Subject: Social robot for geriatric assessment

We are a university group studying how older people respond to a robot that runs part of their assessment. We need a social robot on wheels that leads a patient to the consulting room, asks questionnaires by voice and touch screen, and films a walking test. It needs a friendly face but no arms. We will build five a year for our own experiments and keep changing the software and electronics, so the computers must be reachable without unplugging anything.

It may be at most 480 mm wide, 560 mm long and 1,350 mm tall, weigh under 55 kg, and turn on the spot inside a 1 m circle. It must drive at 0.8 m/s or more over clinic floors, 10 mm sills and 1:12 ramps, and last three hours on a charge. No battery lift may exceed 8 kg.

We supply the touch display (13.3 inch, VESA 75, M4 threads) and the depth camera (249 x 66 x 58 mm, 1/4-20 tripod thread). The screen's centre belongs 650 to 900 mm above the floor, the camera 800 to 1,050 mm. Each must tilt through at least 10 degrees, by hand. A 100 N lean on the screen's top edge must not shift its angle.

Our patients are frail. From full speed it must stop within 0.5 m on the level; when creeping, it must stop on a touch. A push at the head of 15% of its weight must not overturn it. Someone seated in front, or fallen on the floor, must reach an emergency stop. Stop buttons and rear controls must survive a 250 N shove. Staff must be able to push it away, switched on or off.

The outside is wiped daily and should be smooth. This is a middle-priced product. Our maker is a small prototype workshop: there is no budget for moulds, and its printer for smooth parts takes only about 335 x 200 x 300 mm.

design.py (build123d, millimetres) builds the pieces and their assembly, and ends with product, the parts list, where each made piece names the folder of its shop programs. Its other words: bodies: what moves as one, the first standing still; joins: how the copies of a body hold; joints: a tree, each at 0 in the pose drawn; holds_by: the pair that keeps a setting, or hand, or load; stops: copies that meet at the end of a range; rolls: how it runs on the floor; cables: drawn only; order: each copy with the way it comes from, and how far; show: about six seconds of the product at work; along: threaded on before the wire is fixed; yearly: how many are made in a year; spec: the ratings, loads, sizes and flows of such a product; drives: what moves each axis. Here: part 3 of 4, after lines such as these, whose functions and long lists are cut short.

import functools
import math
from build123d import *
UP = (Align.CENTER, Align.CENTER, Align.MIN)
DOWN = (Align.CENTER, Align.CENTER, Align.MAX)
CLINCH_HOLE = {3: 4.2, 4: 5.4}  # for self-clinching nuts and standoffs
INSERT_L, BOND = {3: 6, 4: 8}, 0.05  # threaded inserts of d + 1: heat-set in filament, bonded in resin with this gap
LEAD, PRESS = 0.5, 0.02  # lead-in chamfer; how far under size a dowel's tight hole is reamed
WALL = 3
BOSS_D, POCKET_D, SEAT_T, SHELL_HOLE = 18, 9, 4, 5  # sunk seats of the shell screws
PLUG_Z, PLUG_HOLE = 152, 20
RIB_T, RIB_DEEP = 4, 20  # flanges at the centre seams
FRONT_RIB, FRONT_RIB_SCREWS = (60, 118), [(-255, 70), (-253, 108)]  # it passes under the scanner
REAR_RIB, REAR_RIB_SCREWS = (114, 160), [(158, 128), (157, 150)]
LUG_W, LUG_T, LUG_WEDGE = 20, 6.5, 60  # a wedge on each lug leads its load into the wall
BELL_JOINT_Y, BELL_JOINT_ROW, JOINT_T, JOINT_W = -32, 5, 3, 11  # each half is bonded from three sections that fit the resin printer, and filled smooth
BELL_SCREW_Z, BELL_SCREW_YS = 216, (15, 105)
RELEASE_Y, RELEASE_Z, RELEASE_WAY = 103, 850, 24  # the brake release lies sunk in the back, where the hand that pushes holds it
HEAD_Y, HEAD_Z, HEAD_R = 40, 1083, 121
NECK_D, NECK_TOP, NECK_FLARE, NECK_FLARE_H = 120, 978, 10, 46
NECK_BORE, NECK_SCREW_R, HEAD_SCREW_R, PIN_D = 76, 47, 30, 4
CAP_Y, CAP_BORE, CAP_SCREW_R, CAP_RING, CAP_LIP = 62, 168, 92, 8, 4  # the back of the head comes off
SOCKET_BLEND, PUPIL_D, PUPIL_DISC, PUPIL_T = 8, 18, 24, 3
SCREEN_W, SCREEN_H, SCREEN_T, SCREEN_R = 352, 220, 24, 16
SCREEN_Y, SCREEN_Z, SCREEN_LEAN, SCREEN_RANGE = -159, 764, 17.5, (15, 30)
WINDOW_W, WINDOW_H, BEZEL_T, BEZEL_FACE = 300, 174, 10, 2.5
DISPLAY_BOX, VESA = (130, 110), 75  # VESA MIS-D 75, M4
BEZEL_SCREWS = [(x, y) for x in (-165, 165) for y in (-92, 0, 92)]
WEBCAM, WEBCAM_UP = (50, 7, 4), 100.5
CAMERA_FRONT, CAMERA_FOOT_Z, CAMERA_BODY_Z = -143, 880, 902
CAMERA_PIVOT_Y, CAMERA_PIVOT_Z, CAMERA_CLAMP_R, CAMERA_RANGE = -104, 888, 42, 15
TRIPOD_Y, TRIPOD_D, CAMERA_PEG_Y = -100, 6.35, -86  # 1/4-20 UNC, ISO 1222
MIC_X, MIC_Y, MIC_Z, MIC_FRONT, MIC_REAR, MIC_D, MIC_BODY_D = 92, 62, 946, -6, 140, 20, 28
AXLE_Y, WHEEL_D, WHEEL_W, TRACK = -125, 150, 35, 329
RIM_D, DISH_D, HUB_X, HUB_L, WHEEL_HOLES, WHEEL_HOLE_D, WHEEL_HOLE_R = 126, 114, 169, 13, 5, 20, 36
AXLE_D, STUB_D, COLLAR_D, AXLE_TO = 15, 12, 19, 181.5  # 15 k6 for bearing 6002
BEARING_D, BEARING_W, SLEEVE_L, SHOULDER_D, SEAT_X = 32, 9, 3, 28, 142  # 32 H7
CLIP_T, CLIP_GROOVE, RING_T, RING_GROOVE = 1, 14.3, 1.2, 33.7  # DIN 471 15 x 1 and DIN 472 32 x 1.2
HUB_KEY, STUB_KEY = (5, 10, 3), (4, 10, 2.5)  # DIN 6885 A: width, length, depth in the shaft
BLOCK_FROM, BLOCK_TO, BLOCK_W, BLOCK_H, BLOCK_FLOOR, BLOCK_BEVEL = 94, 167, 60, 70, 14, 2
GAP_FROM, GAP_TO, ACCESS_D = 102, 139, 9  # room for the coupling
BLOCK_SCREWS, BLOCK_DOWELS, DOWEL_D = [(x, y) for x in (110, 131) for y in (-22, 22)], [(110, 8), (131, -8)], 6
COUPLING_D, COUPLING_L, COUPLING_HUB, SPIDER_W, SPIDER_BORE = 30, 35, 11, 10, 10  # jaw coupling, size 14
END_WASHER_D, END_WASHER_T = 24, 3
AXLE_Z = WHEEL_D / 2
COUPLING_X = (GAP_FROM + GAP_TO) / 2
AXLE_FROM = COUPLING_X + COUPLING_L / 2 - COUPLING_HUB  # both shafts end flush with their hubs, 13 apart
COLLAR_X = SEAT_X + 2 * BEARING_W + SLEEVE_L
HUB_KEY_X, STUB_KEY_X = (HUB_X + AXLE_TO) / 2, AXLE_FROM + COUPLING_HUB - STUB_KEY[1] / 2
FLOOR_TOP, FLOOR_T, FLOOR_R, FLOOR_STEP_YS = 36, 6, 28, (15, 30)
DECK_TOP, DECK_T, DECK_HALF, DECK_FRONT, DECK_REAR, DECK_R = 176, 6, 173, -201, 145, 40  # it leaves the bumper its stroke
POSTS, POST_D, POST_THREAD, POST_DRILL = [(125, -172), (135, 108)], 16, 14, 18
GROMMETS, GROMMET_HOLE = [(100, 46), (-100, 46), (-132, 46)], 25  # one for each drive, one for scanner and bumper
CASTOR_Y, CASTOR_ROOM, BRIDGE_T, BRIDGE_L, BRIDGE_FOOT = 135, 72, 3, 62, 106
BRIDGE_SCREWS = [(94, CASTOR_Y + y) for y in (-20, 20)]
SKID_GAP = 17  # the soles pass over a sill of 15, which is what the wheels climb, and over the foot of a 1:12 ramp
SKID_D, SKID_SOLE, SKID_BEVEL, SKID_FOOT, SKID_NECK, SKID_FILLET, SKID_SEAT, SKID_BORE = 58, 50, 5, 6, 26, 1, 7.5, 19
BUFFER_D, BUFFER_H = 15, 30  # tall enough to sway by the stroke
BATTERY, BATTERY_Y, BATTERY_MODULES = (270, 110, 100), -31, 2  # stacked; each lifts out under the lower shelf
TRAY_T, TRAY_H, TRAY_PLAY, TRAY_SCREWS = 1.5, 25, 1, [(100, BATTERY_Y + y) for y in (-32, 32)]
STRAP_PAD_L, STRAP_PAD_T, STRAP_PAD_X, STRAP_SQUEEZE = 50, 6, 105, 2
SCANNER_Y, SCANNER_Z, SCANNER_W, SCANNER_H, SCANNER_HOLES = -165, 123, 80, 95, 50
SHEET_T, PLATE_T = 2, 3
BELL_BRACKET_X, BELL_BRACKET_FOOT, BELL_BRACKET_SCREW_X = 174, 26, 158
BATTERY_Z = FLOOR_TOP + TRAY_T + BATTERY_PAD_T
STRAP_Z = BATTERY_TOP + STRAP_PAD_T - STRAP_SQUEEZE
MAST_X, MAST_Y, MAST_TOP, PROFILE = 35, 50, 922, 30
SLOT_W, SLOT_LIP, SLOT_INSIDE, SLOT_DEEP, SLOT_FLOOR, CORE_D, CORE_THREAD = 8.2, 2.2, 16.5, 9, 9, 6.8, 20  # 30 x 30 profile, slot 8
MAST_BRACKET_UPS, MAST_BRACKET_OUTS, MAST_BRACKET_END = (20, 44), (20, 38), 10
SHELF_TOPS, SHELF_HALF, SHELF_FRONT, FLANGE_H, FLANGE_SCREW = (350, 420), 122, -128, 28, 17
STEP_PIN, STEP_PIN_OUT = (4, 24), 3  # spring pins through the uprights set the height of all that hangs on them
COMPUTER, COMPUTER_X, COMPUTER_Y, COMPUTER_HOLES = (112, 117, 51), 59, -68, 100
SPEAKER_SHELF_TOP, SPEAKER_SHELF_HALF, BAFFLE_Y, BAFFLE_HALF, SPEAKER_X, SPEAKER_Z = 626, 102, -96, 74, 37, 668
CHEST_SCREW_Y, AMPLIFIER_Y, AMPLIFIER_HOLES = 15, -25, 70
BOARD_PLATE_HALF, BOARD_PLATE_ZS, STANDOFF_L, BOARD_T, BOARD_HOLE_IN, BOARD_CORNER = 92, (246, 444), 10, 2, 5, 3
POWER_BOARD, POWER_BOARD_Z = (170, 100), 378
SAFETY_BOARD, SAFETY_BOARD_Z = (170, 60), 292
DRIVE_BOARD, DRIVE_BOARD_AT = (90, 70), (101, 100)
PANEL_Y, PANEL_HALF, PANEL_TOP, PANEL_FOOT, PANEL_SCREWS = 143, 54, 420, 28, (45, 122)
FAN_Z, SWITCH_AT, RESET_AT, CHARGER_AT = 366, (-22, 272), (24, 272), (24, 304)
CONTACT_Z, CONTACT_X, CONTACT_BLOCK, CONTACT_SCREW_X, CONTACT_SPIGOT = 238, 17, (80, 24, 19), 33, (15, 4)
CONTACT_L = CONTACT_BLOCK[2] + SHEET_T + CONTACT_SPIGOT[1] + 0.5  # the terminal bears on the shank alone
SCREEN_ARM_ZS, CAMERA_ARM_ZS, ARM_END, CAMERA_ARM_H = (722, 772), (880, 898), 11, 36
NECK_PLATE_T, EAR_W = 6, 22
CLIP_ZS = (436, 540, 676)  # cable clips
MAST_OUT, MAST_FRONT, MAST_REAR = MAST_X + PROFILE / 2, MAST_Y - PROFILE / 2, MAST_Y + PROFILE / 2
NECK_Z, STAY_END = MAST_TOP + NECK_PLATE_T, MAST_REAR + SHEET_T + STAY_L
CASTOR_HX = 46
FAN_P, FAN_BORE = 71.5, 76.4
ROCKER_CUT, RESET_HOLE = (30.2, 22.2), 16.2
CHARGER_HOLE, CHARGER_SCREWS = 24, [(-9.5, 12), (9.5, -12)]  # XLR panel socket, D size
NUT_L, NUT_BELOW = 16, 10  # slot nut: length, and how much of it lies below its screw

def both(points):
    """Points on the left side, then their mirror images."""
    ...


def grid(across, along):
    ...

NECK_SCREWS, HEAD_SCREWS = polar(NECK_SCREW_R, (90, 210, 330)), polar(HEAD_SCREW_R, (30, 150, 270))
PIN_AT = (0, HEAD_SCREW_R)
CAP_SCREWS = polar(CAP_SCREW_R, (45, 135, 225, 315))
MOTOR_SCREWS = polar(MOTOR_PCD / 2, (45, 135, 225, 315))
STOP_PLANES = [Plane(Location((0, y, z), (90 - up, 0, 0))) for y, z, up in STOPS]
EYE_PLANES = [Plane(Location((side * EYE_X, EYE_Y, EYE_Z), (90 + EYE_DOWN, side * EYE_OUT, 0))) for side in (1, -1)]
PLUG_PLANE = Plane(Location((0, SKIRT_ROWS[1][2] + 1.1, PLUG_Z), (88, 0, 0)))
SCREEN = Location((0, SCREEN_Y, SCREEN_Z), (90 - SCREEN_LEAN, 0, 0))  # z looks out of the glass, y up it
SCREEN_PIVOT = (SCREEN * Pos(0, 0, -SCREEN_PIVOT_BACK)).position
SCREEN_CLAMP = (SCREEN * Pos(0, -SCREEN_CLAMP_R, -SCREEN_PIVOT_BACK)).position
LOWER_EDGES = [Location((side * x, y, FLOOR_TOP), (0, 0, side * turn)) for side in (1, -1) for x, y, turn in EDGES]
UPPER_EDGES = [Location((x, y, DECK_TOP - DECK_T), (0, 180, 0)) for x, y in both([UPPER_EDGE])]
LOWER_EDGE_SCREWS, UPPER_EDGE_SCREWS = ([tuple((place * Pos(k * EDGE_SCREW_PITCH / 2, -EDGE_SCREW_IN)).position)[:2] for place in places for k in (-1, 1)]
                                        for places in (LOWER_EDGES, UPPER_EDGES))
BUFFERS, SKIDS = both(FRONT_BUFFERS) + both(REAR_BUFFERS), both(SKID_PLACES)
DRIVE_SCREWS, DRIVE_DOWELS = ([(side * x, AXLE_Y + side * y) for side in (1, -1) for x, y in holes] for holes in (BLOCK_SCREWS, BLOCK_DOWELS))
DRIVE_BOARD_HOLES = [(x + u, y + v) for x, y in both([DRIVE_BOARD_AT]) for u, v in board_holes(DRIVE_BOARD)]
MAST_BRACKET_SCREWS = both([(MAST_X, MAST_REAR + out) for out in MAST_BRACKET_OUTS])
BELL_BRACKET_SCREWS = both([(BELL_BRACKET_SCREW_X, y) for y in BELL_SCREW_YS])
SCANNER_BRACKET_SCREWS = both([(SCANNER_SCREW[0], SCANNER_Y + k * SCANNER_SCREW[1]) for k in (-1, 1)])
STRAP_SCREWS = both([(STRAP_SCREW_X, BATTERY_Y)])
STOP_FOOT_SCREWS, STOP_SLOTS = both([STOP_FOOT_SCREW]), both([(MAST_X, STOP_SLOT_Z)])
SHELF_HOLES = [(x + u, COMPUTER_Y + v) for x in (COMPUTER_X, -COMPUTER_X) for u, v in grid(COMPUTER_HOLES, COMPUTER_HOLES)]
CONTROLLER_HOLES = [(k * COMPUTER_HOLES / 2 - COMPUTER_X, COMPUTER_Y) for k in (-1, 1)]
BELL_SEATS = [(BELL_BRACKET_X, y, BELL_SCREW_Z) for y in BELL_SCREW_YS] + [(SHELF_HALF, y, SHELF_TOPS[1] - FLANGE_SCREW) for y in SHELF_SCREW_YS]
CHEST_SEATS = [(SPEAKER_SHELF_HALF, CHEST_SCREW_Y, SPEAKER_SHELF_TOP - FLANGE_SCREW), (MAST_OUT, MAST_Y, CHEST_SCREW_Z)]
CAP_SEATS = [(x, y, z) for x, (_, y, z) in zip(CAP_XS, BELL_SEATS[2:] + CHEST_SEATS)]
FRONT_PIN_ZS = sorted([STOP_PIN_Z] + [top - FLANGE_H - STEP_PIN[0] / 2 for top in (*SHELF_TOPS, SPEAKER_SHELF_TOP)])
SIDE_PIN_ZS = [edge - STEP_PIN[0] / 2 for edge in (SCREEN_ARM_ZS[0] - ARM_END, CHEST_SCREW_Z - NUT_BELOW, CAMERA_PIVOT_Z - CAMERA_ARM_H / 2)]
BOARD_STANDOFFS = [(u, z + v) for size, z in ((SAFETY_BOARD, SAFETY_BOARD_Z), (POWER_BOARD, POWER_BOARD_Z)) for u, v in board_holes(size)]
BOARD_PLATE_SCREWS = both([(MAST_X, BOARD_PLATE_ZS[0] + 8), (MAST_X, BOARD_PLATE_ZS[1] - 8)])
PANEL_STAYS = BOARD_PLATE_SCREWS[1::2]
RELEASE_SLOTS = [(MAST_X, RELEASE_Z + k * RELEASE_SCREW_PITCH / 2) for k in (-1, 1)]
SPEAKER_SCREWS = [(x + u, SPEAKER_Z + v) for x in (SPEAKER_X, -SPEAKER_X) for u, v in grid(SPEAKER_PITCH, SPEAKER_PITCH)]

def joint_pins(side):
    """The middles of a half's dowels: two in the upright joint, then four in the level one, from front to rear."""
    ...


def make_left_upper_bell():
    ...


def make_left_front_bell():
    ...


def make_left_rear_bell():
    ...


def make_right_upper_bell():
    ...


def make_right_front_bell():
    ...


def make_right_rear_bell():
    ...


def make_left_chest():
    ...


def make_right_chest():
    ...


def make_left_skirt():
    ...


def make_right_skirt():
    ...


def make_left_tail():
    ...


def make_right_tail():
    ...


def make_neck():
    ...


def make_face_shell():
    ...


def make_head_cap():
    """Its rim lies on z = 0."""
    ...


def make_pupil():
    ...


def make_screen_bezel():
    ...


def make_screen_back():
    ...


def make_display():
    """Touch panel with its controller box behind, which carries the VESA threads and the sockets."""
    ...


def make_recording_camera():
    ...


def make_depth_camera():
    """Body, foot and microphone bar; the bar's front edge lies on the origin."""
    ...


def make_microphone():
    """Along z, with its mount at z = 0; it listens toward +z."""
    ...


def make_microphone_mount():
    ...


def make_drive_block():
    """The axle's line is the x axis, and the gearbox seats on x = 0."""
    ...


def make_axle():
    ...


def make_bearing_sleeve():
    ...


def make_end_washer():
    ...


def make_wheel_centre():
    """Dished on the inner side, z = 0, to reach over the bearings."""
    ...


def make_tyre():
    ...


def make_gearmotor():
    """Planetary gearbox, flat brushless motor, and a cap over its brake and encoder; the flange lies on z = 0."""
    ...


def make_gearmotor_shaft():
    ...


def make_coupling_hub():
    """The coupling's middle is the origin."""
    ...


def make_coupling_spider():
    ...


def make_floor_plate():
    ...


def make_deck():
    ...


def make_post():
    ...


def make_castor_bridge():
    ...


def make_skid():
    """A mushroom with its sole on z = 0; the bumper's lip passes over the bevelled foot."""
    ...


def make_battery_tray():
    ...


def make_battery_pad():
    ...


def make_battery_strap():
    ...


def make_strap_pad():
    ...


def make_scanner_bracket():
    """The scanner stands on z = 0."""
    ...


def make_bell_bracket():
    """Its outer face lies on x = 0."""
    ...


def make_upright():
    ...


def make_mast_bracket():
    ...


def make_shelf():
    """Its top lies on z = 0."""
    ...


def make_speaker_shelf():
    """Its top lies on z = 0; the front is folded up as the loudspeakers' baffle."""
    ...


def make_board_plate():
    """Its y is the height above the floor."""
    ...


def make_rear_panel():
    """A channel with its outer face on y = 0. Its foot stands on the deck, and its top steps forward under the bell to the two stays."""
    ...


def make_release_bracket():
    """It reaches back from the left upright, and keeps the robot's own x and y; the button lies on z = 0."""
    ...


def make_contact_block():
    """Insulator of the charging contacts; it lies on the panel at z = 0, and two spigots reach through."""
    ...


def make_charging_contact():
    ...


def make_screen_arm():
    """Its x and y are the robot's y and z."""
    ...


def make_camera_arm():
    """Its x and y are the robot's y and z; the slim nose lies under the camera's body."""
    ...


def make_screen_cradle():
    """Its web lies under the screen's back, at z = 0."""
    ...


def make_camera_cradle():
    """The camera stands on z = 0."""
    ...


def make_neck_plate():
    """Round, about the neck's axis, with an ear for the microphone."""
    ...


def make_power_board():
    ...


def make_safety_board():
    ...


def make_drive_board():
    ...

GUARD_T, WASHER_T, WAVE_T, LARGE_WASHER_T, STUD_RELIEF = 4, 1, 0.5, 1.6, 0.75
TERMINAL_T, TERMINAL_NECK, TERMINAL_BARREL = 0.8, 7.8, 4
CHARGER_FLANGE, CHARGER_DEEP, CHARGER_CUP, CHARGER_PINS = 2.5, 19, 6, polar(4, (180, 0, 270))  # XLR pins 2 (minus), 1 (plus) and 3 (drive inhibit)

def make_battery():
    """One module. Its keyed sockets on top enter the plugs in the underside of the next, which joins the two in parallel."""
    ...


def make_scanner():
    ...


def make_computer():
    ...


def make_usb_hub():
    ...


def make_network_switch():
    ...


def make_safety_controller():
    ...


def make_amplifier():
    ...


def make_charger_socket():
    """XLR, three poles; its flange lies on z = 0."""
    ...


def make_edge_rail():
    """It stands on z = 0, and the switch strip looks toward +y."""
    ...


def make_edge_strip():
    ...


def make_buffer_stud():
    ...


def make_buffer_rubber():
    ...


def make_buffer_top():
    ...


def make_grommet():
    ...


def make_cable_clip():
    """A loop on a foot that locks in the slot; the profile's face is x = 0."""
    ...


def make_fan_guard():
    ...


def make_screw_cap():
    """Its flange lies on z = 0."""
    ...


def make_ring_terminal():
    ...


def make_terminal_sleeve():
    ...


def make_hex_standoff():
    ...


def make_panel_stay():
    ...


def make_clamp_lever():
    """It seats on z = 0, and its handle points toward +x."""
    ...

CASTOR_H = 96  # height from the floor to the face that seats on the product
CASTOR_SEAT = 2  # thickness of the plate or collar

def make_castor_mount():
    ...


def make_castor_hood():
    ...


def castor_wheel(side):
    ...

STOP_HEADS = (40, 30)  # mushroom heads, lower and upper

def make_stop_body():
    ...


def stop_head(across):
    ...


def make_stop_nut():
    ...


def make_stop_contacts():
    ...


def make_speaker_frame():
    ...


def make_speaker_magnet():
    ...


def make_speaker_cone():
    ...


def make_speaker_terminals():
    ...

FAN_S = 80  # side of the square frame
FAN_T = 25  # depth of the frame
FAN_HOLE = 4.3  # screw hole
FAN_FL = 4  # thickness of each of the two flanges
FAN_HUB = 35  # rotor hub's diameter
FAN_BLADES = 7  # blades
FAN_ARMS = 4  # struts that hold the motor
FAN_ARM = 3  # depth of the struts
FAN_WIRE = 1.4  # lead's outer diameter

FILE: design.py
def make_fan_frame():
    with BuildPart() as frame:
        with BuildSketch(Plane.XY, Plane.XY.offset(FAN_T - FAN_FL)):
            RectangleRounded(FAN_S, FAN_S, (FAN_S - FAN_P) * 0.42)
        extrude(amount=FAN_FL)
        with Locations((0, 0, FAN_T / 2)):
            Cylinder(FAN_S / 2 - 0.2, FAN_T)
            Cylinder(FAN_BORE / 2, FAN_T, mode=Mode.SUBTRACT)
        with Locations((0, 0, FAN_ARM / 2)):
            Cylinder(FAN_HUB / 2, FAN_ARM)  # motor's base, with the circuit board inside
        reach = (FAN_BORE + 1 - FAN_HUB) / 2 + 1
        for k in range(FAN_ARMS):
            with Locations(Location((0, 0, 0), (0, 0, 360 / FAN_ARMS * k - 90)) * Location((FAN_HUB / 2 - 1 + reach / 2, 0, FAN_ARM / 2))):
                Box(reach, 2 * FAN_WIRE + 1.4, FAN_ARM)
        with Locations(*[(x, y, FAN_T / 2) for x in (-FAN_P / 2, FAN_P / 2) for y in (-FAN_P / 2, FAN_P / 2)]):
            Cylinder(FAN_HOLE / 2, FAN_T, mode=Mode.SUBTRACT)
        with Locations((0, -FAN_HUB / 2 + 1 - FAN_S / 2, FAN_WIRE / 2)):
            Box(2 * FAN_WIRE + 0.1, FAN_S, FAN_WIRE + 0.1, mode=Mode.SUBTRACT)  # the leads' channel, out through the flange
    return frame.part


def make_fan_rotor():
    low, high = FAN_ARM + 0.4, FAN_T - 0.5
    tall, tip = high - low - 0.8, FAN_BORE / 2 - 0.012 * FAN_S - 0.1
    with BuildPart() as blade:
        for r, lean in ((FAN_HUB / 2 - 0.6, 48), (tip + 2, 28)):
            c, s = math.cos(math.radians(lean)), math.sin(math.radians(lean))
            half = tall / s / 2 * 0.94
            with BuildSketch(Plane((r, 0, (low + high) / 2), (0, c, s), (1, 0, 0))):
                with BuildLine():
                    ThreePointArc((-half, 0), (0, half * 0.14 + 0.5 + FAN_S / 150), (half, 0))
                    ThreePointArc((half, 0), (0, half * 0.14), (-half, 0))
                make_face()
        loft()
        with Locations((0, 0, (low + high) / 2)):
            Cylinder(tip, high - low, mode=Mode.INTERSECT)
    with BuildPart() as rotor:
        with Locations((0, 0, (low + high) / 2)):
            Cylinder(FAN_HUB / 2, high - low)
        fillet(rotor.edges().group_by(Axis.Z)[-1], FAN_HUB * 0.04)
        for k in range(FAN_BLADES):
            add(blade.part.rotate(Axis.Z, 360 / FAN_BLADES * k))
    return rotor.part


# Main switch
ROCKER_L = 32  # rim length, in front of the panel
ROCKER_W = 25  # rim width
ROCKER_CUT_L, ROCKER_CUT_W = ROCKER_CUT
ROCKER_RIM = 2.2  # rim thickness
ROCKER_PANEL_MIN = 0.8  # thinnest panel
ROCKER_PANEL_MAX = 3  # thickest panel
ROCKER_DEPTH = 17  # body depth behind the panel's front, without the tabs
ROCKER_TILT = 8  # tilt of the rocker to either side
ROCKER_TAB_W = 6.3  # width of the push-on tabs
ROCKER_TAB_L = 9  # length of the tabs
ROCKER_TABS = [[0, -5.5], [0, 5.5], [10, -5.5], [10, 5.5]]  # tabs' places, x and y


def make_rocker_housing():
    with BuildPart() as housing:
        with Locations((0, 0, ROCKER_RIM / 2)):
            Box(ROCKER_L, ROCKER_W, ROCKER_RIM)
        fillet(housing.edges().filter_by(Axis.Z), 1)
        chamfer(housing.faces().sort_by(Axis.Z)[-1].edges(), 0.5)
        with Locations((0, 0, -ROCKER_DEPTH / 2)):
            Box(ROCKER_CUT_L - 0.3, ROCKER_CUT_W - 0.3, ROCKER_DEPTH)
        with BuildSketch(Plane.XZ):  # snap wedges at both ends; their slopes take every panel thickness
            end = ROCKER_CUT_L / 2 - 0.2
            Polygon((end, -ROCKER_PANEL_MIN), (end + 0.75, -ROCKER_PANEL_MAX - 0.4), (end, -ROCKER_DEPTH * 0.65), align=None)
            mirror(about=Plane.YZ)
        extrude(amount=ROCKER_CUT_W * 0.22, both=True)
        with Locations((0, 0, -2.5 - ROCKER_L / 10)):  # well for the rocker
            Box(ROCKER_CUT_L - 2.3, ROCKER_CUT_W - 1.7, ROCKER_L, align=(Align.CENTER, Align.CENTER, Align.MIN), mode=Mode.SUBTRACT)
        with Locations(Location((0, 0, ROCKER_RIM / 2), (90, 0, 0))):
            Cylinder(0.65, ROCKER_CUT_W - 0.8, mode=Mode.SUBTRACT)  # the rocker's pivots snap in here
        with Locations(*[(x, y, -ROCKER_DEPTH - ROCKER_TAB_L / 2) for x, y in ROCKER_TABS]):
            Box(0.8, ROCKER_TAB_W, ROCKER_TAB_L)
        with Locations(*[Location((x, y, -ROCKER_DEPTH - ROCKER_TAB_L * 0.6), (0, 90, 0)) for x, y in ROCKER_TABS]):
            Cylinder(ROCKER_TAB_W / 7, 2, mode=Mode.SUBTRACT)
    return housing.part


def make_rocker_rocker():
    r, slope = ROCKER_CUT_L / 2 - 1.3, math.tan(math.radians(ROCKER_TILT))
    top = ROCKER_RIM / 2 + 0.3  # height of the V's bottom above the pivot
    with BuildPart() as level:
        with BuildSketch(Plane.XZ):
            Circle(r)
            Polygon((0, top), (r, top + r * slope), (r, -2), (-r, -2), (-r, top + r * slope), align=None, mode=Mode.INTERSECT)
        extrude(amount=ROCKER_CUT_W / 2 - 1, both=True)
        with Locations(Location((0, 0, 0), (90, 0, 0))):
            Cylinder(0.6, ROCKER_CUT_W - 0.9)
    with BuildPart() as rocker:  # drawn off, its O end pressed
        with Locations(Location((0, 0, ROCKER_RIM / 2), (0, -ROCKER_TILT, 0))):
            add(level.part)
    return rocker.part


# Push buttons for reset and brake release
RESET_BARREL = 16  # barrel thread, major diameter
RESET_HEAD = 18  # head diameter
RESET_HEAD_H = 2  # head height
RESET_BUTTON = 12  # button diameter
RESET_RAISE = 0.3  # how far the button stands above the head
RESET_TRAVEL = 2.5  # button travel
RESET_THREAD_L = 15  # threaded length behind the panel's front
RESET_DEPTH = 26  # depth behind the panel's front, without the tabs
RESET_TABS = [[-4.0, 0], [0, 0], [4.0, 0]]  # tabs' places, x and y
RESET_TAB_L = 7  # tab length
RESET_NUT = 18  # nut across flats
RESET_PANEL = 2  # panel thickness for which the nut is drawn


def make_reset_body():
    with BuildPart() as body:
        with Locations((0, 0, RESET_HEAD_H / 2)):
            Cylinder(RESET_HEAD / 2, RESET_HEAD_H)
        chamfer(body.edges().sort_by(Axis.Z)[-1], 0.8)
        with Locations((0, 0, -RESET_THREAD_L / 2)):
            Cylinder(RESET_BARREL / 2, RESET_THREAD_L)
        with Locations((0, 0, -RESET_DEPTH / 2)):
            Cylinder(RESET_BARREL / 2 - 1, RESET_DEPTH)  # plastic switch block
        with Locations(*[(x, y, -RESET_DEPTH - RESET_TAB_L / 2) for x, y in RESET_TABS]):
            Box(0.5, 2.8, RESET_TAB_L)
        with Locations(*[Location((x, y, -RESET_DEPTH - RESET_TAB_L + 2), (0, 90, 0)) for x, y in RESET_TABS]):
            Cylinder(0.6, 1, mode=Mode.SUBTRACT)
        with Locations((0, 0, RESET_HEAD_H - 2.6 - RESET_TRAVEL)):
            Cylinder(RESET_BUTTON / 2 + 0.1, 9, align=(Align.CENTER, Align.CENTER, Align.MIN), mode=Mode.SUBTRACT)
    return body.part


def make_reset_button():
    with BuildPart() as button:
        with Locations((0, 0, RESET_HEAD_H - 2.5)):
            Cylinder(RESET_BUTTON / 2, 2.5 + RESET_RAISE, align=(Align.CENTER, Align.CENTER, Align.MIN))
        fillet(button.edges().sort_by(Axis.Z)[-1], 0.25)
    return button.part


def make_reset_nut():
    with BuildPart() as nut:
        with BuildSketch(Plane.XY.offset(-RESET_PANEL)):
            RegularPolygon(RESET_NUT / 2, 6, major_radius=False)
            Circle(RESET_BARREL / 2 + 0.04, mode=Mode.SUBTRACT)
        extrude(amount=-3)
    return nut.part


# Hole plug
PLUG_HEAD = 24  # head diameter
PLUG_TALL = 1.5  # head height above the panel
PLUG_CROWN = 0.3  # how much of that is domed
PLUG_DEEP = 8.7  # depth behind the panel's front
PLUG_PANEL_MIN = 0.8  # thinnest panel
PLUG_PANEL_MAX = 3.2  # thickest panel
PLUG_WALL = 1.2  # finger thickness
PLUG_FINGERS = 6  # fingers


def make_hole_plug():
    ball = (PLUG_HEAD ** 2 / 4 + PLUG_CROWN ** 2) / (2 * PLUG_CROWN)
    shank, barb = PLUG_HOLE / 2 - 0.05, PLUG_HOLE / 2 + 0.2 + PLUG_HOLE * 0.01
    with BuildPart() as plug:
        with Locations((0, 0, PLUG_TALL / 2)):
            Cylinder(PLUG_HEAD / 2, PLUG_TALL)
        with Locations((0, 0, PLUG_TALL - ball)):
            Sphere(ball, mode=Mode.INTERSECT)  # the head's crown
        with Locations((0, 0, -PLUG_DEEP / 2)):
            Cylinder(shank - 0.5, PLUG_DEEP)
        with Locations((0, 0, -PLUG_PANEL_MIN / 4)):
            Cylinder(shank, PLUG_PANEL_MIN / 2)
        with Locations((0, 0, -(PLUG_PANEL_MIN / 2 + PLUG_PANEL_MAX + 0.6) / 2)):
            Cone(barb, shank, PLUG_PANEL_MAX + 0.6 - PLUG_PANEL_MIN / 2)  # long ramp: wedges behind thin and thick panels
        with Locations((0, 0, -(PLUG_PANEL_MAX + 0.6 + PLUG_DEEP) / 2)):
            Cone(shank - 0.5, barb, PLUG_DEEP - PLUG_PANEL_MAX - 0.6)
        with Locations((0, 0, -PLUG_DEEP / 2)):
            Cylinder(shank - PLUG_WALL, PLUG_DEEP, mode=Mode.SUBTRACT)
        with Locations((0, 0, -PLUG_DEEP / 2 - 0.4)):
            with PolarLocations(PLUG_HOLE / 2, PLUG_FINGERS):
                Box(PLUG_HOLE * 0.5, 0.8 + PLUG_HOLE * 0.06, PLUG_DEEP - 0.8, mode=Mode.SUBTRACT)  # slots between the fingers
    return plug.part


# Slot nut
NUT_W = 11.5  # width under the lips
NUT_B = 5.5  # thickness under the lips
NUT_EDGE = 3  # height of the upright sides, above the bevels
NUT_NECK = 7.8  # width of the rib that stands in the opening
NUT_RIB = 1.6  # height of that rib
NUT_BALL = 3.5  # diameter of the sprung ball

@functools.cache
def slot_nut(d):
    """The slot runs along x."""
    half_section = [(NUT_NECK / 2, NUT_RIB), (NUT_NECK / 2, 0), (NUT_W / 2, 0), (NUT_W / 2, -NUT_EDGE), (NUT_W / 2 + NUT_EDGE - NUT_B, -NUT_B)]
    with BuildPart() as nut:
        with BuildSketch(Plane.YZ.offset(-NUT_BELOW)):
            Polygon(*[(-u, v) for u, v in half_section], *reversed(half_section), align=None)
        extrude(amount=NUT_L)
        with Locations((NUT_BALL - NUT_BELOW, 0, SLOT_LIP - SLOT_DEEP + NUT_BALL / 2)):
            Sphere(NUT_BALL / 2)  # it presses on the slot's floor, and holds the nut where it is put
        Cylinder(d / 2, 4 * NUT_B, mode=Mode.SUBTRACT)
    return nut.part


def make_step_pin():
    """ISO 8752; its outer end lies on z = 0."""
    d, long = STEP_PIN
    with BuildPart() as pin:
        Cylinder(d / 2, long, align=DOWN)
        chamfer(pin.edges().filter_by(GeomType.CIRCLE), 0.4)
        Cylinder(d / 2 - 0.8, long, align=DOWN, mode=Mode.SUBTRACT)
        with Locations((0, -d / 2)):
            Box(0.5, d, long, align=DOWN, mode=Mode.SUBTRACT)
    return pin.part


# Shaft circlip
CLIP_LUG = 3.6  # height of the lugs, across the ring
CLIP_B = 2.2  # ring's width opposite the gap
CLIP_HOLE = 1.7  # plier holes
CLIP_WIDE = 3.4  # width of a lug, along the ring
CLIP_GAP = 3.3  # gap between the lugs, fitted


def make_shaft_circlip():
    inner = CLIP_GROOVE / 2  # it sits on the groove's floor
    across = CLIP_GAP / 2 + CLIP_WIDE / 2  # from the middle to a plier hole
    with BuildPart() as ring:
        with BuildSketch() as flat:
            with Locations((0, 0.2 * CLIP_B)):
                Circle(inner + 0.8 * CLIP_B)  # off centre: the ring thins towards its lugs
            with Locations((-across, -0.6 * inner), (across, -0.6 * inner)):
                Rectangle(CLIP_WIDE, inner + CLIP_LUG, align=(Align.CENTER, Align.MAX))
            Circle(inner + CLIP_LUG, mode=Mode.INTERSECT)
            Circle(inner, mode=Mode.SUBTRACT)
            Rectangle(CLIP_GAP, inner + 2 * CLIP_LUG, align=(Align.CENTER, Align.MAX), mode=Mode.SUBTRACT)
            fillet(flat.vertices(), 0.15 * CLIP_B)
            down = math.sqrt((inner + CLIP_LUG - CLIP_HOLE) ** 2 - across**2)
            with Locations((-across, -down), (across, -down)):
                Circle(CLIP_HOLE / 2, mode=Mode.SUBTRACT)  # for the pliers
        extrude(amount=CLIP_T)
    return ring.part


# Bore circlip
RING_LUG = 5.4  # height of the lugs, across the ring
RING_B = 3.2  # ring's width opposite the gap
RING_HOLE = 2.5  # plier holes
RING_GAP = 6.6  # gap between the lugs, fitted


def make_bore_circlip():
    outer = RING_GROOVE / 2  # it presses on the groove's floor
    reach, across = outer - RING_LUG + RING_HOLE, RING_GAP / 2 + RING_HOLE  # a plier hole from the middle of the ring, and of the gap
    turn = math.asin(across / reach)
    with BuildPart() as ring:
        with BuildSketch() as flat:
            Circle(outer + RING_B)
            with Locations((0, -0.2 * RING_B)):
                Circle(outer - 0.8 * RING_B, mode=Mode.SUBTRACT)  # off centre: the ring thins towards its lugs
            with Locations(Location((0, 0, 0), (0, 0, math.degrees(turn)))):
                with Locations((-RING_GAP / 4, -outer)):
                    Rectangle(2 * RING_HOLE + RING_GAP / 2, 2 * RING_LUG)
            mirror(about=Plane.YZ)
            Circle(outer, mode=Mode.INTERSECT)
            Rectangle(RING_GAP, 2 * outer, align=(Align.CENTER, Align.MAX), mode=Mode.SUBTRACT)
            fillet(flat.vertices(), 0.2 * RING_B)
            with Locations(*[(side * across, -reach * math.cos(turn)) for side in (-1, 1)]):
                Circle(RING_HOLE / 2, mode=Mode.SUBTRACT)  # for the pliers
        extrude(amount=RING_T)
    return ring.part


# ---- Standard parts ----

BUTTON_HEADS = {3: (5.7, 1.65, 2), 4: (7.6, 2.2, 2.5), 5: (9.5, 2.75, 3), 6: (10.5, 3.3, 4), 6.35: (11.1, 3.35, 3.97), 8: (14, 4.4, 5)}  # ISO 7380: head, its height, key
TAPPING_HEADS = {2.9: (5.5, 2.4), 5.5: (10.4, 4.56)}
NYLON_NUTS = {4: (7, 3.2, 5), 5: (8, 4.7, 6.2)}  # ISO 10511: across flats, hexagon's height, whole height


def key_socket(z, across):
    with BuildSketch(Plane.XY.offset(z)) as socket:
        RegularPolygon(across / 2, 6, major_radius=False)
    return socket.sketch


@functools.cache
def button_screw(d, long):
    head, high, key = BUTTON_HEADS[d]
    with BuildPart() as screw:
        with BuildSketch(Plane.XZ):
            with BuildLine():
                Polyline((0.3 * head, high), (0, high), (0, -long), (0.38 * d, -long), (d / 2, 0.12 * d - long), (d / 2, 0), (head / 2, 0), (head / 2, 0.15 * high))
                RadiusArc((head / 2, 0.15 * high), (0.3 * head, high), -0.55 * head)
            make_face()
        revolve(axis=Axis.Z)
        extrude(key_socket(high, key), -0.6 * high, mode=Mode.SUBTRACT)
    return screw.part


@functools.cache
def cap_screw():
    """ISO 4762, M5 x 16."""
    with BuildPart() as screw:
        Cylinder(4.25, 5, align=UP)
        Cylinder(2.5, 16, align=DOWN)
        chamfer(screw.edges().group_by(Axis.Z)[0] + screw.edges().group_by(Axis.Z)[-1], LEAD)
        extrude(key_socket(5, 4), -2.75, mode=Mode.SUBTRACT)
    return screw.part


@functools.cache
def tapping_screw(d, long):
    head, high = TAPPING_HEADS[d]
    with BuildPart() as screw:
        with BuildSketch(Plane.XZ):
            Polygon((0, -long), (0.1 * d, -long), (d / 2, 0.8 * d - long), (d / 2, 0), (head / 2, 0), (head / 2, 0.55 * high), (0.33 * head, high), (0, high), align=None)
        revolve(axis=Axis.Z)
        with Locations((0, 0, high)):
            with PolarLocations(0, 2, angular_range=180):
                Box(0.5 * head, 0.12 * head, high, mode=Mode.SUBTRACT)
    return screw.part


def make_set_screw():
    with BuildPart() as screw:
        Cylinder(2, 8, align=DOWN)
        chamfer(screw.edges().group_by(Axis.Z)[0], LEAD)
        extrude(key_socket(0, 2), -2.3, mode=Mode.SUBTRACT)
    return screw.part


@functools.cache
def nylon_nut(d):
    across, hexagon, high = NYLON_NUTS[d]
    with BuildPart() as nut:
        extrude(key_socket(0, across), hexagon)
        Cylinder(0.47 * across, high, align=UP)
        Cylinder(d / 2, high, align=UP, mode=Mode.SUBTRACT)
    return nut.part


@functools.cache
def ring(outer, inner, low, high):
    """Washers, inserts, standoffs and bearing rings."""
    with BuildPart() as part:
        with Locations((0, 0, low)):
            Cylinder(outer / 2, high - low, align=UP)
            Cylinder(inner / 2, high - low, align=UP, mode=Mode.SUBTRACT)
    return part.part


def insert(d):
    return ring(d + 1, d, -INSERT_L[d], 0)


@functools.cache
def clinch_nut():
    with BuildPart() as nut:
        Cylinder(3.95, 2, align=UP)
        Cylinder(CLINCH_HOLE[4] / 2, 0.9, align=DOWN)
        Cylinder(2, 6, mode=Mode.SUBTRACT)
    return nut.part


@functools.cache
def clinch_stud():
    with BuildPart() as stud:
        Cylinder(2.5, 16, align=UP)
        chamfer(stud.edges().group_by(Axis.Z)[-1], 0.6)
    return stud.part


@functools.cache
def dowel(d, long):
    with BuildPart() as pin:
        Cylinder(d / 2, long, align=UP)
        chamfer(pin.edges().filter_by(GeomType.CIRCLE), 0.1 * d)
    return pin.part


@functools.cache
def parallel_key(wide, long):
    with BuildPart() as key:
        with BuildSketch():
            SlotOverall(long, wide)
        extrude(amount=wide)
    return key.part


# ---- Places ----

TOP, BOTTOM, LEFT, RIGHT, REAR, FRONT = (0, 0, 1), (0, 0, -1), (1, 0, 0), (-1, 0, 0), (0, 1, 0), (0, -1, 0)


def above(points, z):
    return [Pos(x, y, z) for x, y in points]


def below(points, z):
    return [Location((x, y, z), (180, 0, 0)) for x, y in points]


def upright_face(points, y, way):
    """Places at x and height that look to the front or the rear."""
    return [Location(Plane((x, y, z), x_dir=(-way[1], 0, 0), z_dir=way)) for x, z in points]


def sideways(points, out=0):
    """Places on the left side that look outward, then those on the right."""
    return [Location(Plane((side * (x + out), y, z), x_dir=TOP, z_dir=(side, 0, 0))) for side in (1, -1) for x, y, z in points]


def in_slot(points, y, way):
    return [place * Location((0, 0, -SLOT_LIP), (0, 0, 90)) for place in upright_face(points, y, way)]


def paired(x, y, z):
    """A place on the left side, and the same turned half round for the right."""
    return [Pos(x, y, z), Location((-x, y, z), (0, 0, 180))]


def on_axle(*xs):
    return [side * Location((x, 0, 0), (0, 90, 0)) for side in paired(0, AXLE_Y, AXLE_Z) for x in xs]


FLOOR_Z, DECK_Z, WHEEL_X = FLOOR_TOP - FLOOR_T, DECK_TOP - DECK_T, (TRACK - WHEEL_W) / 2
BEARINGS = on_axle(SEAT_X, COLLAR_X - BEARING_W)
HUBS = [middle * Rot(turn, 0, 0) for middle in on_axle(COUPLING_X) for turn in (180, 0)]
SET_SCREW_Z = (COUPLING_L - COUPLING_HUB) / 2
CASTOR = Location((0, CASTOR_Y, CASTOR_H), (0, 0, 90))
CASTOR_SCREWS = [(x, CASTOR_Y + y) for x, y in grid(CASTOR_HX, CASTOR_HX)]
SEAM_SCREWS = FRONT_RIB_SCREWS + REAR_RIB_SCREWS
MASTS = both([(MAST_X, MAST_Y)])
MAST_BRACKET_SLOTS = both([(MAST_X, DECK_TOP + up) for up in MAST_BRACKET_UPS])
SHELF_SLOTS = [(x, top - FLANGE_SCREW) for top in (*SHELF_TOPS, SPEAKER_SHELF_TOP) for x in (MAST_X, -MAST_X)]
ARM_SLOTS = [(MAST_OUT, MAST_Y, z) for z in SCREEN_ARM_ZS + CAMERA_ARM_ZS]
SLOT_NUTS = (in_slot(MAST_BRACKET_SLOTS + BOARD_PLATE_SCREWS, MAST_REAR, REAR) + in_slot(SHELF_SLOTS + STOP_SLOTS, MAST_FRONT, FRONT) + sideways(ARM_SLOTS, -SLOT_LIP)
             + in_slot(RELEASE_SLOTS, MAST_REAR, REAR))
STEP_PINS = upright_face([(x, z) for z in FRONT_PIN_ZS for x in (MAST_X, -MAST_X)], MAST_FRONT - STEP_PIN_OUT, FRONT) + sideways([(MAST_OUT, MAST_Y, z) for z in SIDE_PIN_ZS], STEP_PIN_OUT)
EDGE_PLACES = LOWER_EDGES + UPPER_EDGES
BATTERIES = [Pos(0, BATTERY_Y, BATTERY_Z + k * BATTERY[2]) for k in range(BATTERY_MODULES)]
BOARD_PLATE = upright_face([(0, 0)], MAST_REAR, REAR)[0]
POWER, SAFETY = (BOARD_PLATE * Pos(0, z, SHEET_T + STANDOFF_L) for z in (POWER_BOARD_Z, SAFETY_BOARD_Z))
DRIVERS = above(both([DRIVE_BOARD_AT]), DECK_TOP + STANDOFF_L)
COMPUTERS = above(both([(COMPUTER_X, COMPUTER_Y)]), SHELF_TOPS[0]) + above([(COMPUTER_X, COMPUTER_Y)], SHELF_TOPS[1])
NETWORK, SAFE_BOX, HUB = above([(-COMPUTER_X, COMPUTER_Y + k * COMPUTER_HOLES / 2) for k in (1, 0, -1)], SHELF_TOPS[1])
AMP = Pos(0, AMPLIFIER_Y, SPEAKER_SHELF_TOP)
SPEAKERS = upright_face(both([(SPEAKER_X, SPEAKER_Z)]), BAFFLE_Y, FRONT)
SWITCH, RESET, CHARGER, VENT, CONTACTS = upright_face([SWITCH_AT, RESET_AT, CHARGER_AT, (0, FAN_Z), (0, CONTACT_Z)], PANEL_Y, REAR)
RELEASE = upright_face([(0, RELEASE_Z)], RELEASE_Y, REAR)[0]
FAN = VENT * Location((0, 0, -SHEET_T), (180, 0, 0))  # it blows outward
GUARDS = [VENT, FAN * Pos(0, 0, FAN_T)]
TERMINALS = [Location((side * CONTACT_X, PANEL_Y + CONTACT_BLOCK[2] - CONTACT_L, CONTACT_Z), (90, 0, turn)) for side, turn in ((1, 0), (-1, 180))]
LOWER_STOP, UPPER_STOP = (plane.location for plane in STOP_PLANES)
LOWER_CONTACTS = LOWER_STOP * Rot(0, 0, 90)
NECK, HEAD = Pos(0, HEAD_Y, NECK_Z), Pos(0, HEAD_Y, HEAD_Z)
HEAD_CAP = HEAD * Location((0, CAP_Y, 0), (-90, 0, 0))
CAMERA = Pos(0, CAMERA_FRONT, CAMERA_FOOT_Z)
MICROPHONE = Location((MIC_X, MIC_Y, MIC_Z), (90, 0, 0))
ARMS = [Plane.YZ.offset(x).location for x in (MAST_OUT, -MAST_OUT - PLATE_T)]
PIVOTS = [(MAST_OUT + PLATE_T, SCREEN_PIVOT.Y, SCREEN_PIVOT.Z), (MAST_OUT + PLATE_T, CAMERA_PIVOT_Y, CAMERA_PIVOT_Z)]
CLAMPS = [(MAST_OUT + PLATE_T, SCREEN_CLAMP.Y, SCREEN_CLAMP.Z), (MAST_OUT + PLATE_T, CAMERA_PIVOT_Y + CAMERA_CLAMP_R, CAMERA_PIVOT_Z)]
CLINCHES = [place * Rot(180, 0, 0) for seats in (BELL_SEATS[:2], BELL_SEATS[2:], CHEST_SEATS[:1]) for place in sideways(seats, -SHEET_T)]

if __name__ == "__main__":
    floor_plate, block, axle, sleeve, end_washer = make_floor_plate(), make_drive_block(), make_axle(), make_bearing_sleeve(), make_end_washer()
    wheel_centre, tyre, gearmotor, gearmotor_shaft = make_wheel_centre(), make_tyre(), make_gearmotor(), make_gearmotor_shaft()
    coupling_hub, spider, set_screw, shaft_circlip, bore_circlip = make_coupling_hub(), make_coupling_spider(), make_set_screw(), make_shaft_circlip(), make_bore_circlip()
    post, edge_rail, edge_strip, grommet, cable_clip = make_post(), make_edge_rail(), make_edge_strip(), make_grommet(), make_cable_clip()
    skid, battery, step_pin, panel_stay = make_skid(), make_battery(), make_step_pin(), make_panel_stay()
    push_body, push_button, push_nut = make_reset_body(), make_reset_button(), make_reset_nut()
    buffer_stud, buffer_rubber, buffer_top, hex_standoff = make_buffer_stud(), make_buffer_rubber(), make_buffer_top(), make_hex_standoff()
    upright, mast_bracket, bell_bracket, shelf, drive_board = make_upright(), make_mast_bracket(), make_bell_bracket(), make_shelf(), make_drive_board()
    computer, contact, ring_terminal, screw_cap, pupil = make_computer(), make_charging_contact(), make_ring_terminal(), make_screw_cap(), make_pupil()
    speaker_frame, speaker_magnet, speaker_cone, speaker_terminals = make_speaker_frame(), make_speaker_magnet(), make_speaker_cone(), make_speaker_terminals()
    stop_body, stop_nut, stop_contacts, strap_pad = make_stop_body(), make_stop_nut(), make_stop_contacts(), make_strap_pad()
    screen_arm, camera_arm, fan_guard, terminal_sleeve = make_screen_arm(), make_camera_arm(), make_fan_guard(), make_terminal_sleeve()
    clamp_lever = make_clamp_lever()
    assembly = Compound(children=[
        Pos(0, 0, FLOOR_Z) * floor_plate,  # Floor plate-1
        *[place * dowel(DOWEL_D, 16) for place in above(DRIVE_DOWELS, FLOOR_Z)],  # Block dowel
        *[place * block for place in paired(BLOCK_FROM, AXLE_Y, AXLE_Z)],  # Drive block
        *[place * button_screw(6, 16) for place in below(DRIVE_SCREWS, FLOOR_Z)],  # Block screw
        *[place * gearmotor for place in on_axle(BLOCK_FROM)],  # Gearmotor
        *[place * gearmotor_shaft for place in on_axle(BLOCK_FROM)],  # Gearmotor shaft
        *[place * Pos(x, y) * cap_screw() for place in on_axle(GAP_FROM) for x, y in MOTOR_SCREWS],  # Motor screw
        *[place * coupling_hub for place in HUBS],  # Coupling hub
        *[place * spider for place in on_axle(COUPLING_X)],  # Coupling spider
        *[place * Location((-STUB_D / 2 - 8, 0, SET_SCREW_Z), (0, -90, 0)) * set_screw for place in HUBS],  # Set screw
        *[place * axle for place in on_axle(AXLE_FROM)],  # Axle
        *[place * Location((STUB_D / 2 - STUB_KEY[2], 0, 0), (0, 90, 0)) * parallel_key(*STUB_KEY[:2]) for place in on_axle(STUB_KEY_X)],  # Coupling key
        *[place * Location((AXLE_D / 2 - HUB_KEY[2], 0, 0), (0, 90, 0)) * parallel_key(*HUB_KEY[:2]) for place in on_axle(HUB_KEY_X)],  # Wheel key
        *[place * ring(20.4, AXLE_D, 0, BEARING_W) for place in BEARINGS],  # Bearing inner ring
        *[place * ring(BEARING_D, 21, 0, BEARING_W) for place in BEARINGS],  # Bearing outer ring
        *[place * sleeve for place in on_axle(SEAT_X + BEARING_W)],  # Bearing sleeve
        *[place * shaft_circlip for place in on_axle(SEAT_X - CLIP_T)],  # Shaft circlip
        *[place * bore_circlip for place in on_axle(COLLAR_X)],  # Bore circlip
        *[place * wheel_centre for place in on_axle(WHEEL_X)],  # Wheel centre
        *[place * tyre for place in on_axle(WHEEL_X)],  # Tyre
        *[place * end_washer for place in on_axle(HUB_X + HUB_L)],  # End washer
        *[place * button_screw(6, 16) for place in on_axle(HUB_X + HUB_L + END_WASHER_T)],  # Wheel screw
        Pos(0, CASTOR_Y, FLOOR_TOP) * make_castor_bridge(),  # Castor bridge-1
        *[place * button_screw(6, 10) for place in above(both(BRIDGE_SCREWS), FLOOR_TOP + BRIDGE_T)],  # Bridge screw
        CASTOR * make_castor_mount(),  # Castor mount-1
        CASTOR * make_castor_hood(),  # Castor hood-1
        CASTOR * castor_wheel(-1),  # Castor left wheel-1
        CASTOR * castor_wheel(1),  # Castor right wheel-1
        *[place * button_screw(5, 12) for place in above(CASTOR_SCREWS, CASTOR_H + BRIDGE_T)],  # Castor screw
        *[place * nylon_nut(5) for place in below(CASTOR_SCREWS, CASTOR_H - CASTOR_SEAT)],  # Castor nut
        *[place * skid for place in above(SKIDS, SKID_GAP)],  # Skid
        *[place * ring(18, 6.4, 0, LARGE_WASHER_T) for place in below(SKIDS, FLOOR_Z - SKID_SEAT)],  # Skid washer
        *[place * button_screw(6, 16) for place in below(SKIDS, FLOOR_Z - SKID_SEAT - LARGE_WASHER_T)],  # Skid screw
        *[place * edge_rail for place in EDGE_PLACES],  # Bumper rail
        *[place * edge_strip for place in EDGE_PLACES],  # Bumper strip
        *[place * button_screw(4, 8) for place in above(LOWER_EDGE_SCREWS, FLOOR_TOP + 2) + below(UPPER_EDGE_SCREWS, DECK_Z - 2)],  # Bumper screw
        *[place * buffer_stud for place in above(BUFFERS, FLOOR_TOP)],  # Buffer stud
        *[place * buffer_rubber for place in above(BUFFERS, FLOOR_TOP)],  # Buffer rubber
        *[place * buffer_top for place in above(BUFFERS, FLOOR_TOP)],  # Buffer top
        Pos() * make_left_skirt(),  # Left skirt-1
        Pos() * make_right_skirt(),  # Right skirt-1
        Pos() * make_left_tail(),  # Left tail-1
        Pos() * make_right_tail(),  # Right tail-1
        *[Location((RIB_T, y, z), (0, 90, 0)) * button_screw(4, 16) for y, z in SEAM_SCREWS],  # Seam screw
        *[Location((-RIB_T, y, z), (0, -90, 0)) * nylon_nut(4) for y, z in SEAM_SCREWS],  # Seam nut
        PLUG_PLANE.location * make_hole_plug(),  # Hole plug-1
        *[place * button_screw(4, 10) for place in above(BUFFERS, FLOOR_TOP + BUFFER_H + LUG_T)],  # Skirt screw
        Pos(0, BATTERY_Y, FLOOR_TOP) * make_battery_tray(),  # Battery tray-1
        *[place * button_screw(6, 8) for place in above(both(TRAY_SCREWS), FLOOR_TOP + TRAY_T)],  # Tray screw
        Pos(0, BATTERY_Y, FLOOR_TOP + TRAY_T) * make_battery_pad(),  # Battery pad-1
        *[place * battery for place in BATTERIES],  # Battery
        *[place * strap_pad for place in below(both([(STRAP_PAD_X, BATTERY_Y)]), STRAP_Z)],  # Strap pad
        Pos(0, BATTERY_Y, DECK_TOP) * make_battery_strap(),  # Battery strap-1
        *[place * button_screw(5, 10) for place in above(STRAP_SCREWS, DECK_TOP + PLATE_T)],  # Strap screw
        *[place * post for place in above(both(POSTS), FLOOR_TOP)],  # Post
        *[place * button_screw(6, 16) for place in below(both(POSTS), FLOOR_Z) + above(both(POSTS), DECK_TOP)],  # Post screw
        Pos(0, 0, DECK_Z) * make_deck(),  # Deck-1
        *[place * grommet for place in above(GROMMETS, DECK_Z)],  # Grommet
        Pos(0, SCANNER_Y, SCANNER_Z) * make_scanner_bracket(),  # Scanner bracket-1
        *[place * button_screw(4, 8) for place in below(SCANNER_BRACKET_SCREWS, DECK_Z - SHEET_T)],  # Scanner bracket screw
        Pos(0, SCANNER_Y, SCANNER_Z) * make_scanner(),  # Laser scanner-1
        *[Pos(0, SCANNER_Y) * place * button_screw(4, 8) for place in below(grid(SCANNER_HOLES, SCANNER_HOLES), SCANNER_Z - SHEET_T)],  # Scanner screw
        *[place * upright for place in above(MASTS, FLOOR_TOP)],  # Upright
        *[place * button_screw(8, 20) for place in below(MASTS, FLOOR_Z) + above(MASTS, NECK_Z)],  # Mast screw
        *[place * mast_bracket for place in above(both([(MAST_X, MAST_REAR)]), DECK_TOP)],  # Mast bracket
        *[place * button_screw(5, 10) for place in upright_face(MAST_BRACKET_SLOTS, MAST_REAR + PLATE_T, REAR) + above(MAST_BRACKET_SCREWS, DECK_TOP + PLATE_T)],  # Mast bracket screw
        *[place * step_pin for place in STEP_PINS],  # Step pin
        *[place * slot_nut(5) for place in SLOT_NUTS],  # Slot nut
        *[place * slot_nut(4) for place in sideways(CHEST_SEATS[1:], -SLOT_LIP)],  # Chest nut
        *[place * cable_clip for z in CLIP_ZS for place in paired(MAST_OUT, MAST_Y, z)],  # Cable clip
        *[place * bell_bracket for place in paired(BELL_BRACKET_X, sum(BELL_SCREW_YS) / 2, DECK_TOP)],  # Bell bracket
        *[place * button_screw(4, 8) for place in above(BELL_BRACKET_SCREWS, DECK_TOP + SHEET_T)],  # Bell bracket screw
        *[place * clinch_nut() for place in CLINCHES],  # Clinch nut
        *[place * hex_standoff for place in above(DRIVE_BOARD_HOLES, DECK_TOP)],  # Hexagon standoff
        *[place * drive_board for place in DRIVERS],  # Drive board
        BOARD_PLATE * make_board_plate(),  # Board plate-1
        *[place * button_screw(5, 10) for place in upright_face(BOARD_PLATE_SCREWS[::2], MAST_REAR + SHEET_T, REAR)],  # Board plate screw
        *[place * panel_stay for place in upright_face(PANEL_STAYS, MAST_REAR + SHEET_T, REAR)],  # Panel stay
        *[place * ring(CLINCH_HOLE[3], 3, 0, SHEET_T + STANDOFF_L) for place in upright_face(BOARD_STANDOFFS, MAST_REAR, REAR)],  # Clinch standoff
        SAFETY * make_safety_board(),  # Safety board-1
        POWER * make_power_board(),  # Power board-1
        *[place * button_screw(3, 6) for place in above(DRIVE_BOARD_HOLES, DECK_TOP + STANDOFF_L + BOARD_T) + upright_face(BOARD_STANDOFFS, POWER.position.Y + BOARD_T, REAR)],  # Board screw
        Pos(0, PANEL_Y, DECK_TOP) * make_rear_panel(),  # Rear panel-1
        *[place * button_screw(4, 8) for place in above(both([PANEL_SCREWS]), DECK_TOP + SHEET_T)],  # Panel screw
        *[place * button_screw(5, 10) for place in upright_face(PANEL_STAYS, STAY_END + SHEET_T, REAR)],  # Stay screw
        FAN * make_fan_frame(),  # Fan frame-1
        FAN * make_fan_rotor(),  # Fan rotor-1
        *[place * fan_guard for place in GUARDS],  # Fan guard
        *[place * tapping_screw(5.5, 16) for place in [guard * corner for guard in GUARDS for corner in above(grid(FAN_P, FAN_P), GUARD_T)]],  # Fan screw
        SWITCH * make_rocker_housing(),  # Main switch housing-1
        SWITCH * make_rocker_rocker(),  # Main switch rocker-1
        CHARGER * make_charger_socket(),  # Charger socket-1
        *[CHARGER * place * button_screw(3, 6) for place in above(CHARGER_SCREWS, CHARGER_FLANGE)],  # Charger socket screw
        RESET * push_body,  # Reset body-1
        RESET * push_button,  # Reset button-1
        RESET * push_nut,  # Reset nut-1
        Pos(0, 0, RELEASE_Z) * make_release_bracket(),  # Release bracket-1
        *[place * button_screw(5, 10) for place in upright_face(RELEASE_SLOTS, MAST_REAR + PLATE_T, REAR)],  # Release bracket screw
        RELEASE * push_body,  # Release body-1
        RELEASE * push_button,  # Release button-1
        RELEASE * Pos(0, 0, RESET_PANEL - PLATE_T) * push_nut,  # Release nut-1
        CONTACTS * make_contact_block(),  # Contact block-1
        *[CONTACTS * place * insert(3) for place in below(both([(CONTACT_SCREW_X, 0)]), 0)],  # Contact block insert
        *[CONTACTS * place * button_screw(3, 8) for place in below(both([(CONTACT_SCREW_X, 0)]), -SHEET_T)],  # Contact block screw
        *[place * contact for place in upright_face(both([(CONTACT_X, CONTACT_Z)]), PANEL_Y + CONTACT_BLOCK[2], REAR)],  # Charging contact
        *[place * ring_terminal for place in TERMINALS],  # Ring terminal
        *[place * terminal_sleeve for place in TERMINALS],  # Terminal sleeve
        *[place * Pos(0, 0, TERMINAL_T) * ring(12, 4.3, 0, WASHER_T) for place in TERMINALS],  # Contact washer
        *[place * Pos(0, 0, TERMINAL_T + WASHER_T) * button_screw(4, 10) for place in TERMINALS],  # Contact screw
        *[Pos(0, 0, top) * shelf for top in SHELF_TOPS],  # Shelf
        Pos(0, 0, SPEAKER_SHELF_TOP) * make_speaker_shelf(),  # Speaker shelf-1
        *[place * button_screw(5, 10) for place in upright_face(SHELF_SLOTS, MAST_FRONT - SHEET_T, FRONT)],  # Shelf screw
        *[place * computer for place in COMPUTERS],  # Computer
        NETWORK * make_network_switch(),  # Network switch-1
        SAFE_BOX * make_safety_controller(),  # Safety controller-1
        HUB * make_usb_hub(),  # USB hub-1
        AMP * make_amplifier(),  # Amplifier-1
        *[place * button_screw(4, 8) for top in SHELF_TOPS for place in below(SHELF_HOLES, top - SHEET_T)],  # Computer screw
        *[place * button_screw(4, 8) for place in below(CONTROLLER_HOLES, SHELF_TOPS[1] - SHEET_T)],  # Controller screw
        *[AMP * place * button_screw(4, 8) for place in below(both([(AMPLIFIER_HOLES / 2, 0)]), -SHEET_T)],  # Amplifier screw
        *[place * speaker_frame for place in SPEAKERS],  # Speaker frame
        *[place * speaker_magnet for place in SPEAKERS],  # Speaker magnet
        *[place * speaker_cone for place in SPEAKERS],  # Speaker cone
        *[place * speaker_terminals for place in SPEAKERS],  # Speaker terminals
        *[place * tapping_screw(2.9, 6.5) for place in upright_face(SPEAKER_SCREWS, BAFFLE_Y - 0.8, FRONT)],  # Speaker screw
        *[place * screen_arm for place in ARMS],  # Screen arm
        *[place * camera_arm for place in ARMS],  # Camera arm
        *[place * button_screw(5, 10) for place in sideways(ARM_SLOTS, PLATE_T)],  # Arm screw
        SCREEN * make_screen_bezel(),  # Screen bezel-1
        SCREEN * make_screen_back(),  # Screen back-1
        SCREEN * make_display(),  # Touch display-1
        SCREEN * Pos(0, WEBCAM_UP, -BEZEL_FACE) * make_recording_camera(),  # Recording camera-1

        *[SCREEN * place * insert(3) for place in below(BEZEL_SCREWS, -BEZEL_T)],  # Bezel insert
        *[SCREEN * place * button_screw(3, 10) for place in below(BEZEL_SCREWS, -BEZEL_T - SEAT_T)],  # Bezel screw
        SCREEN * Pos(0, 0, -SCREEN_T) * make_screen_cradle(),  # Screen cradle-1
        *[SCREEN * place * button_screw(4, 12) for place in below(grid(VESA, VESA), -SCREEN_T - PLATE_T)],  # Display screw
        *[place * clinch_stud() for place in sideways(PIVOTS, -2 * PLATE_T)],  # Pivot stud
        *[place * ring(10, 5.3, 0, WAVE_T) for place in sideways(PIVOTS)],  # Pivot spring washer
        *[place * nylon_nut(5) for place in sideways(PIVOTS, WAVE_T)],  # Pivot nut
        *[place * clinch_stud() for place in sideways(CLAMPS, -2 * PLATE_T)],  # Clamp stud
        *[place * ring(10, 5.3, 0, WASHER_T) for place in sideways(CLAMPS)],  # Clamp washer
        *[place * Rot(0, 0, turn) * clamp_lever for place, turn in zip(sideways(CLAMPS, WASHER_T), (180 - SCREEN_LEAN, 0, SCREEN_LEAN - 180, 0))],  # Clamp lever
        CAMERA * make_depth_camera(),  # Depth camera-1
        Pos(0, 0, CAMERA_FOOT_Z) * make_camera_cradle(),  # Camera cradle-1
        Pos(0, CAMERA_PEG_Y, CAMERA_FOOT_Z - PLATE_T) * dowel(PIN_D, 6),  # Camera peg-1
        Location((0, TRIPOD_Y, CAMERA_FOOT_Z - PLATE_T), (180, 0, 0)) * button_screw(TRIPOD_D, 9.5),  # Tripod screw-1
        Pos(0, HEAD_Y, MAST_TOP) * make_neck_plate(),  # Neck plate-1
        MICROPHONE * make_microphone(),  # Microphone-1
        MICROPHONE * make_microphone_mount(),  # Microphone mount-1
        Location((MIC_X, MIC_Y, MAST_TOP), (180, 0, 0)) * button_screw(5, 12),  # Microphone screw-1
        NECK * make_neck(),  # Neck-1
        *[NECK * place * insert(4) for place in below(NECK_SCREWS, 0) + below(HEAD_SCREWS, NECK_TOP - NECK_Z)],  # Neck insert
        *[NECK * place * button_screw(4, 12) for place in below(NECK_SCREWS, -NECK_PLATE_T) + below(HEAD_SCREWS, NECK_TOP - NECK_Z - SEAT_T)],  # Neck screw
        NECK * Pos(*PIN_AT, NECK_TOP - NECK_Z - SEAT_T) * dowel(PIN_D, 12),  # Head pin-1
        HEAD * make_face_shell(),  # Face shell-1
        *[HEAD * eye.location * Pos(0, 0, -WALL / 2 - PUPIL_T) * pupil for eye in EYE_PLANES],  # Pupil
        HEAD_CAP * make_head_cap(),  # Head cap-1
        *[HEAD_CAP * place * insert(3) for place in above(CAP_SCREWS, 0)],  # Head insert
        *[HEAD_CAP * place * button_screw(3, 10) for place in above(CAP_SCREWS, SEAT_T)],  # Head screw
        Pos() * make_left_upper_bell(),  # Left upper bell-1
        Pos() * make_left_front_bell(),  # Left front bell-1
        Pos() * make_left_rear_bell(),  # Left rear bell-1
        Pos() * make_right_upper_bell(),  # Right upper bell-1
        Pos() * make_right_front_bell(),  # Right front bell-1
        Pos() * make_right_rear_bell(),  # Right rear bell-1
        *[place * Pos(0, 0, -JOINT_T) * dowel(PIN_D, 2 * JOINT_T) for place in joint_pins(1) + joint_pins(-1)],  # Bell dowel
        Pos() * make_left_chest(),  # Left chest-1
        Pos() * make_right_chest(),  # Right chest-1
        *[place * button_screw(4, 10) for place in sideways(BELL_SEATS + CHEST_SEATS[:1], SEAT_T)],  # Shell screw
        *[place * button_screw(4, 12) for place in sideways(CHEST_SEATS[1:], SEAT_T)],  # Chest screw
        *[place * screw_cap for place in sideways(CAP_SEATS)],  # Screw cap
        LOWER_STOP * stop_body,  # Lower stop body-1
        LOWER_STOP * stop_head(STOP_HEADS[0]),  # Lower stop head-1
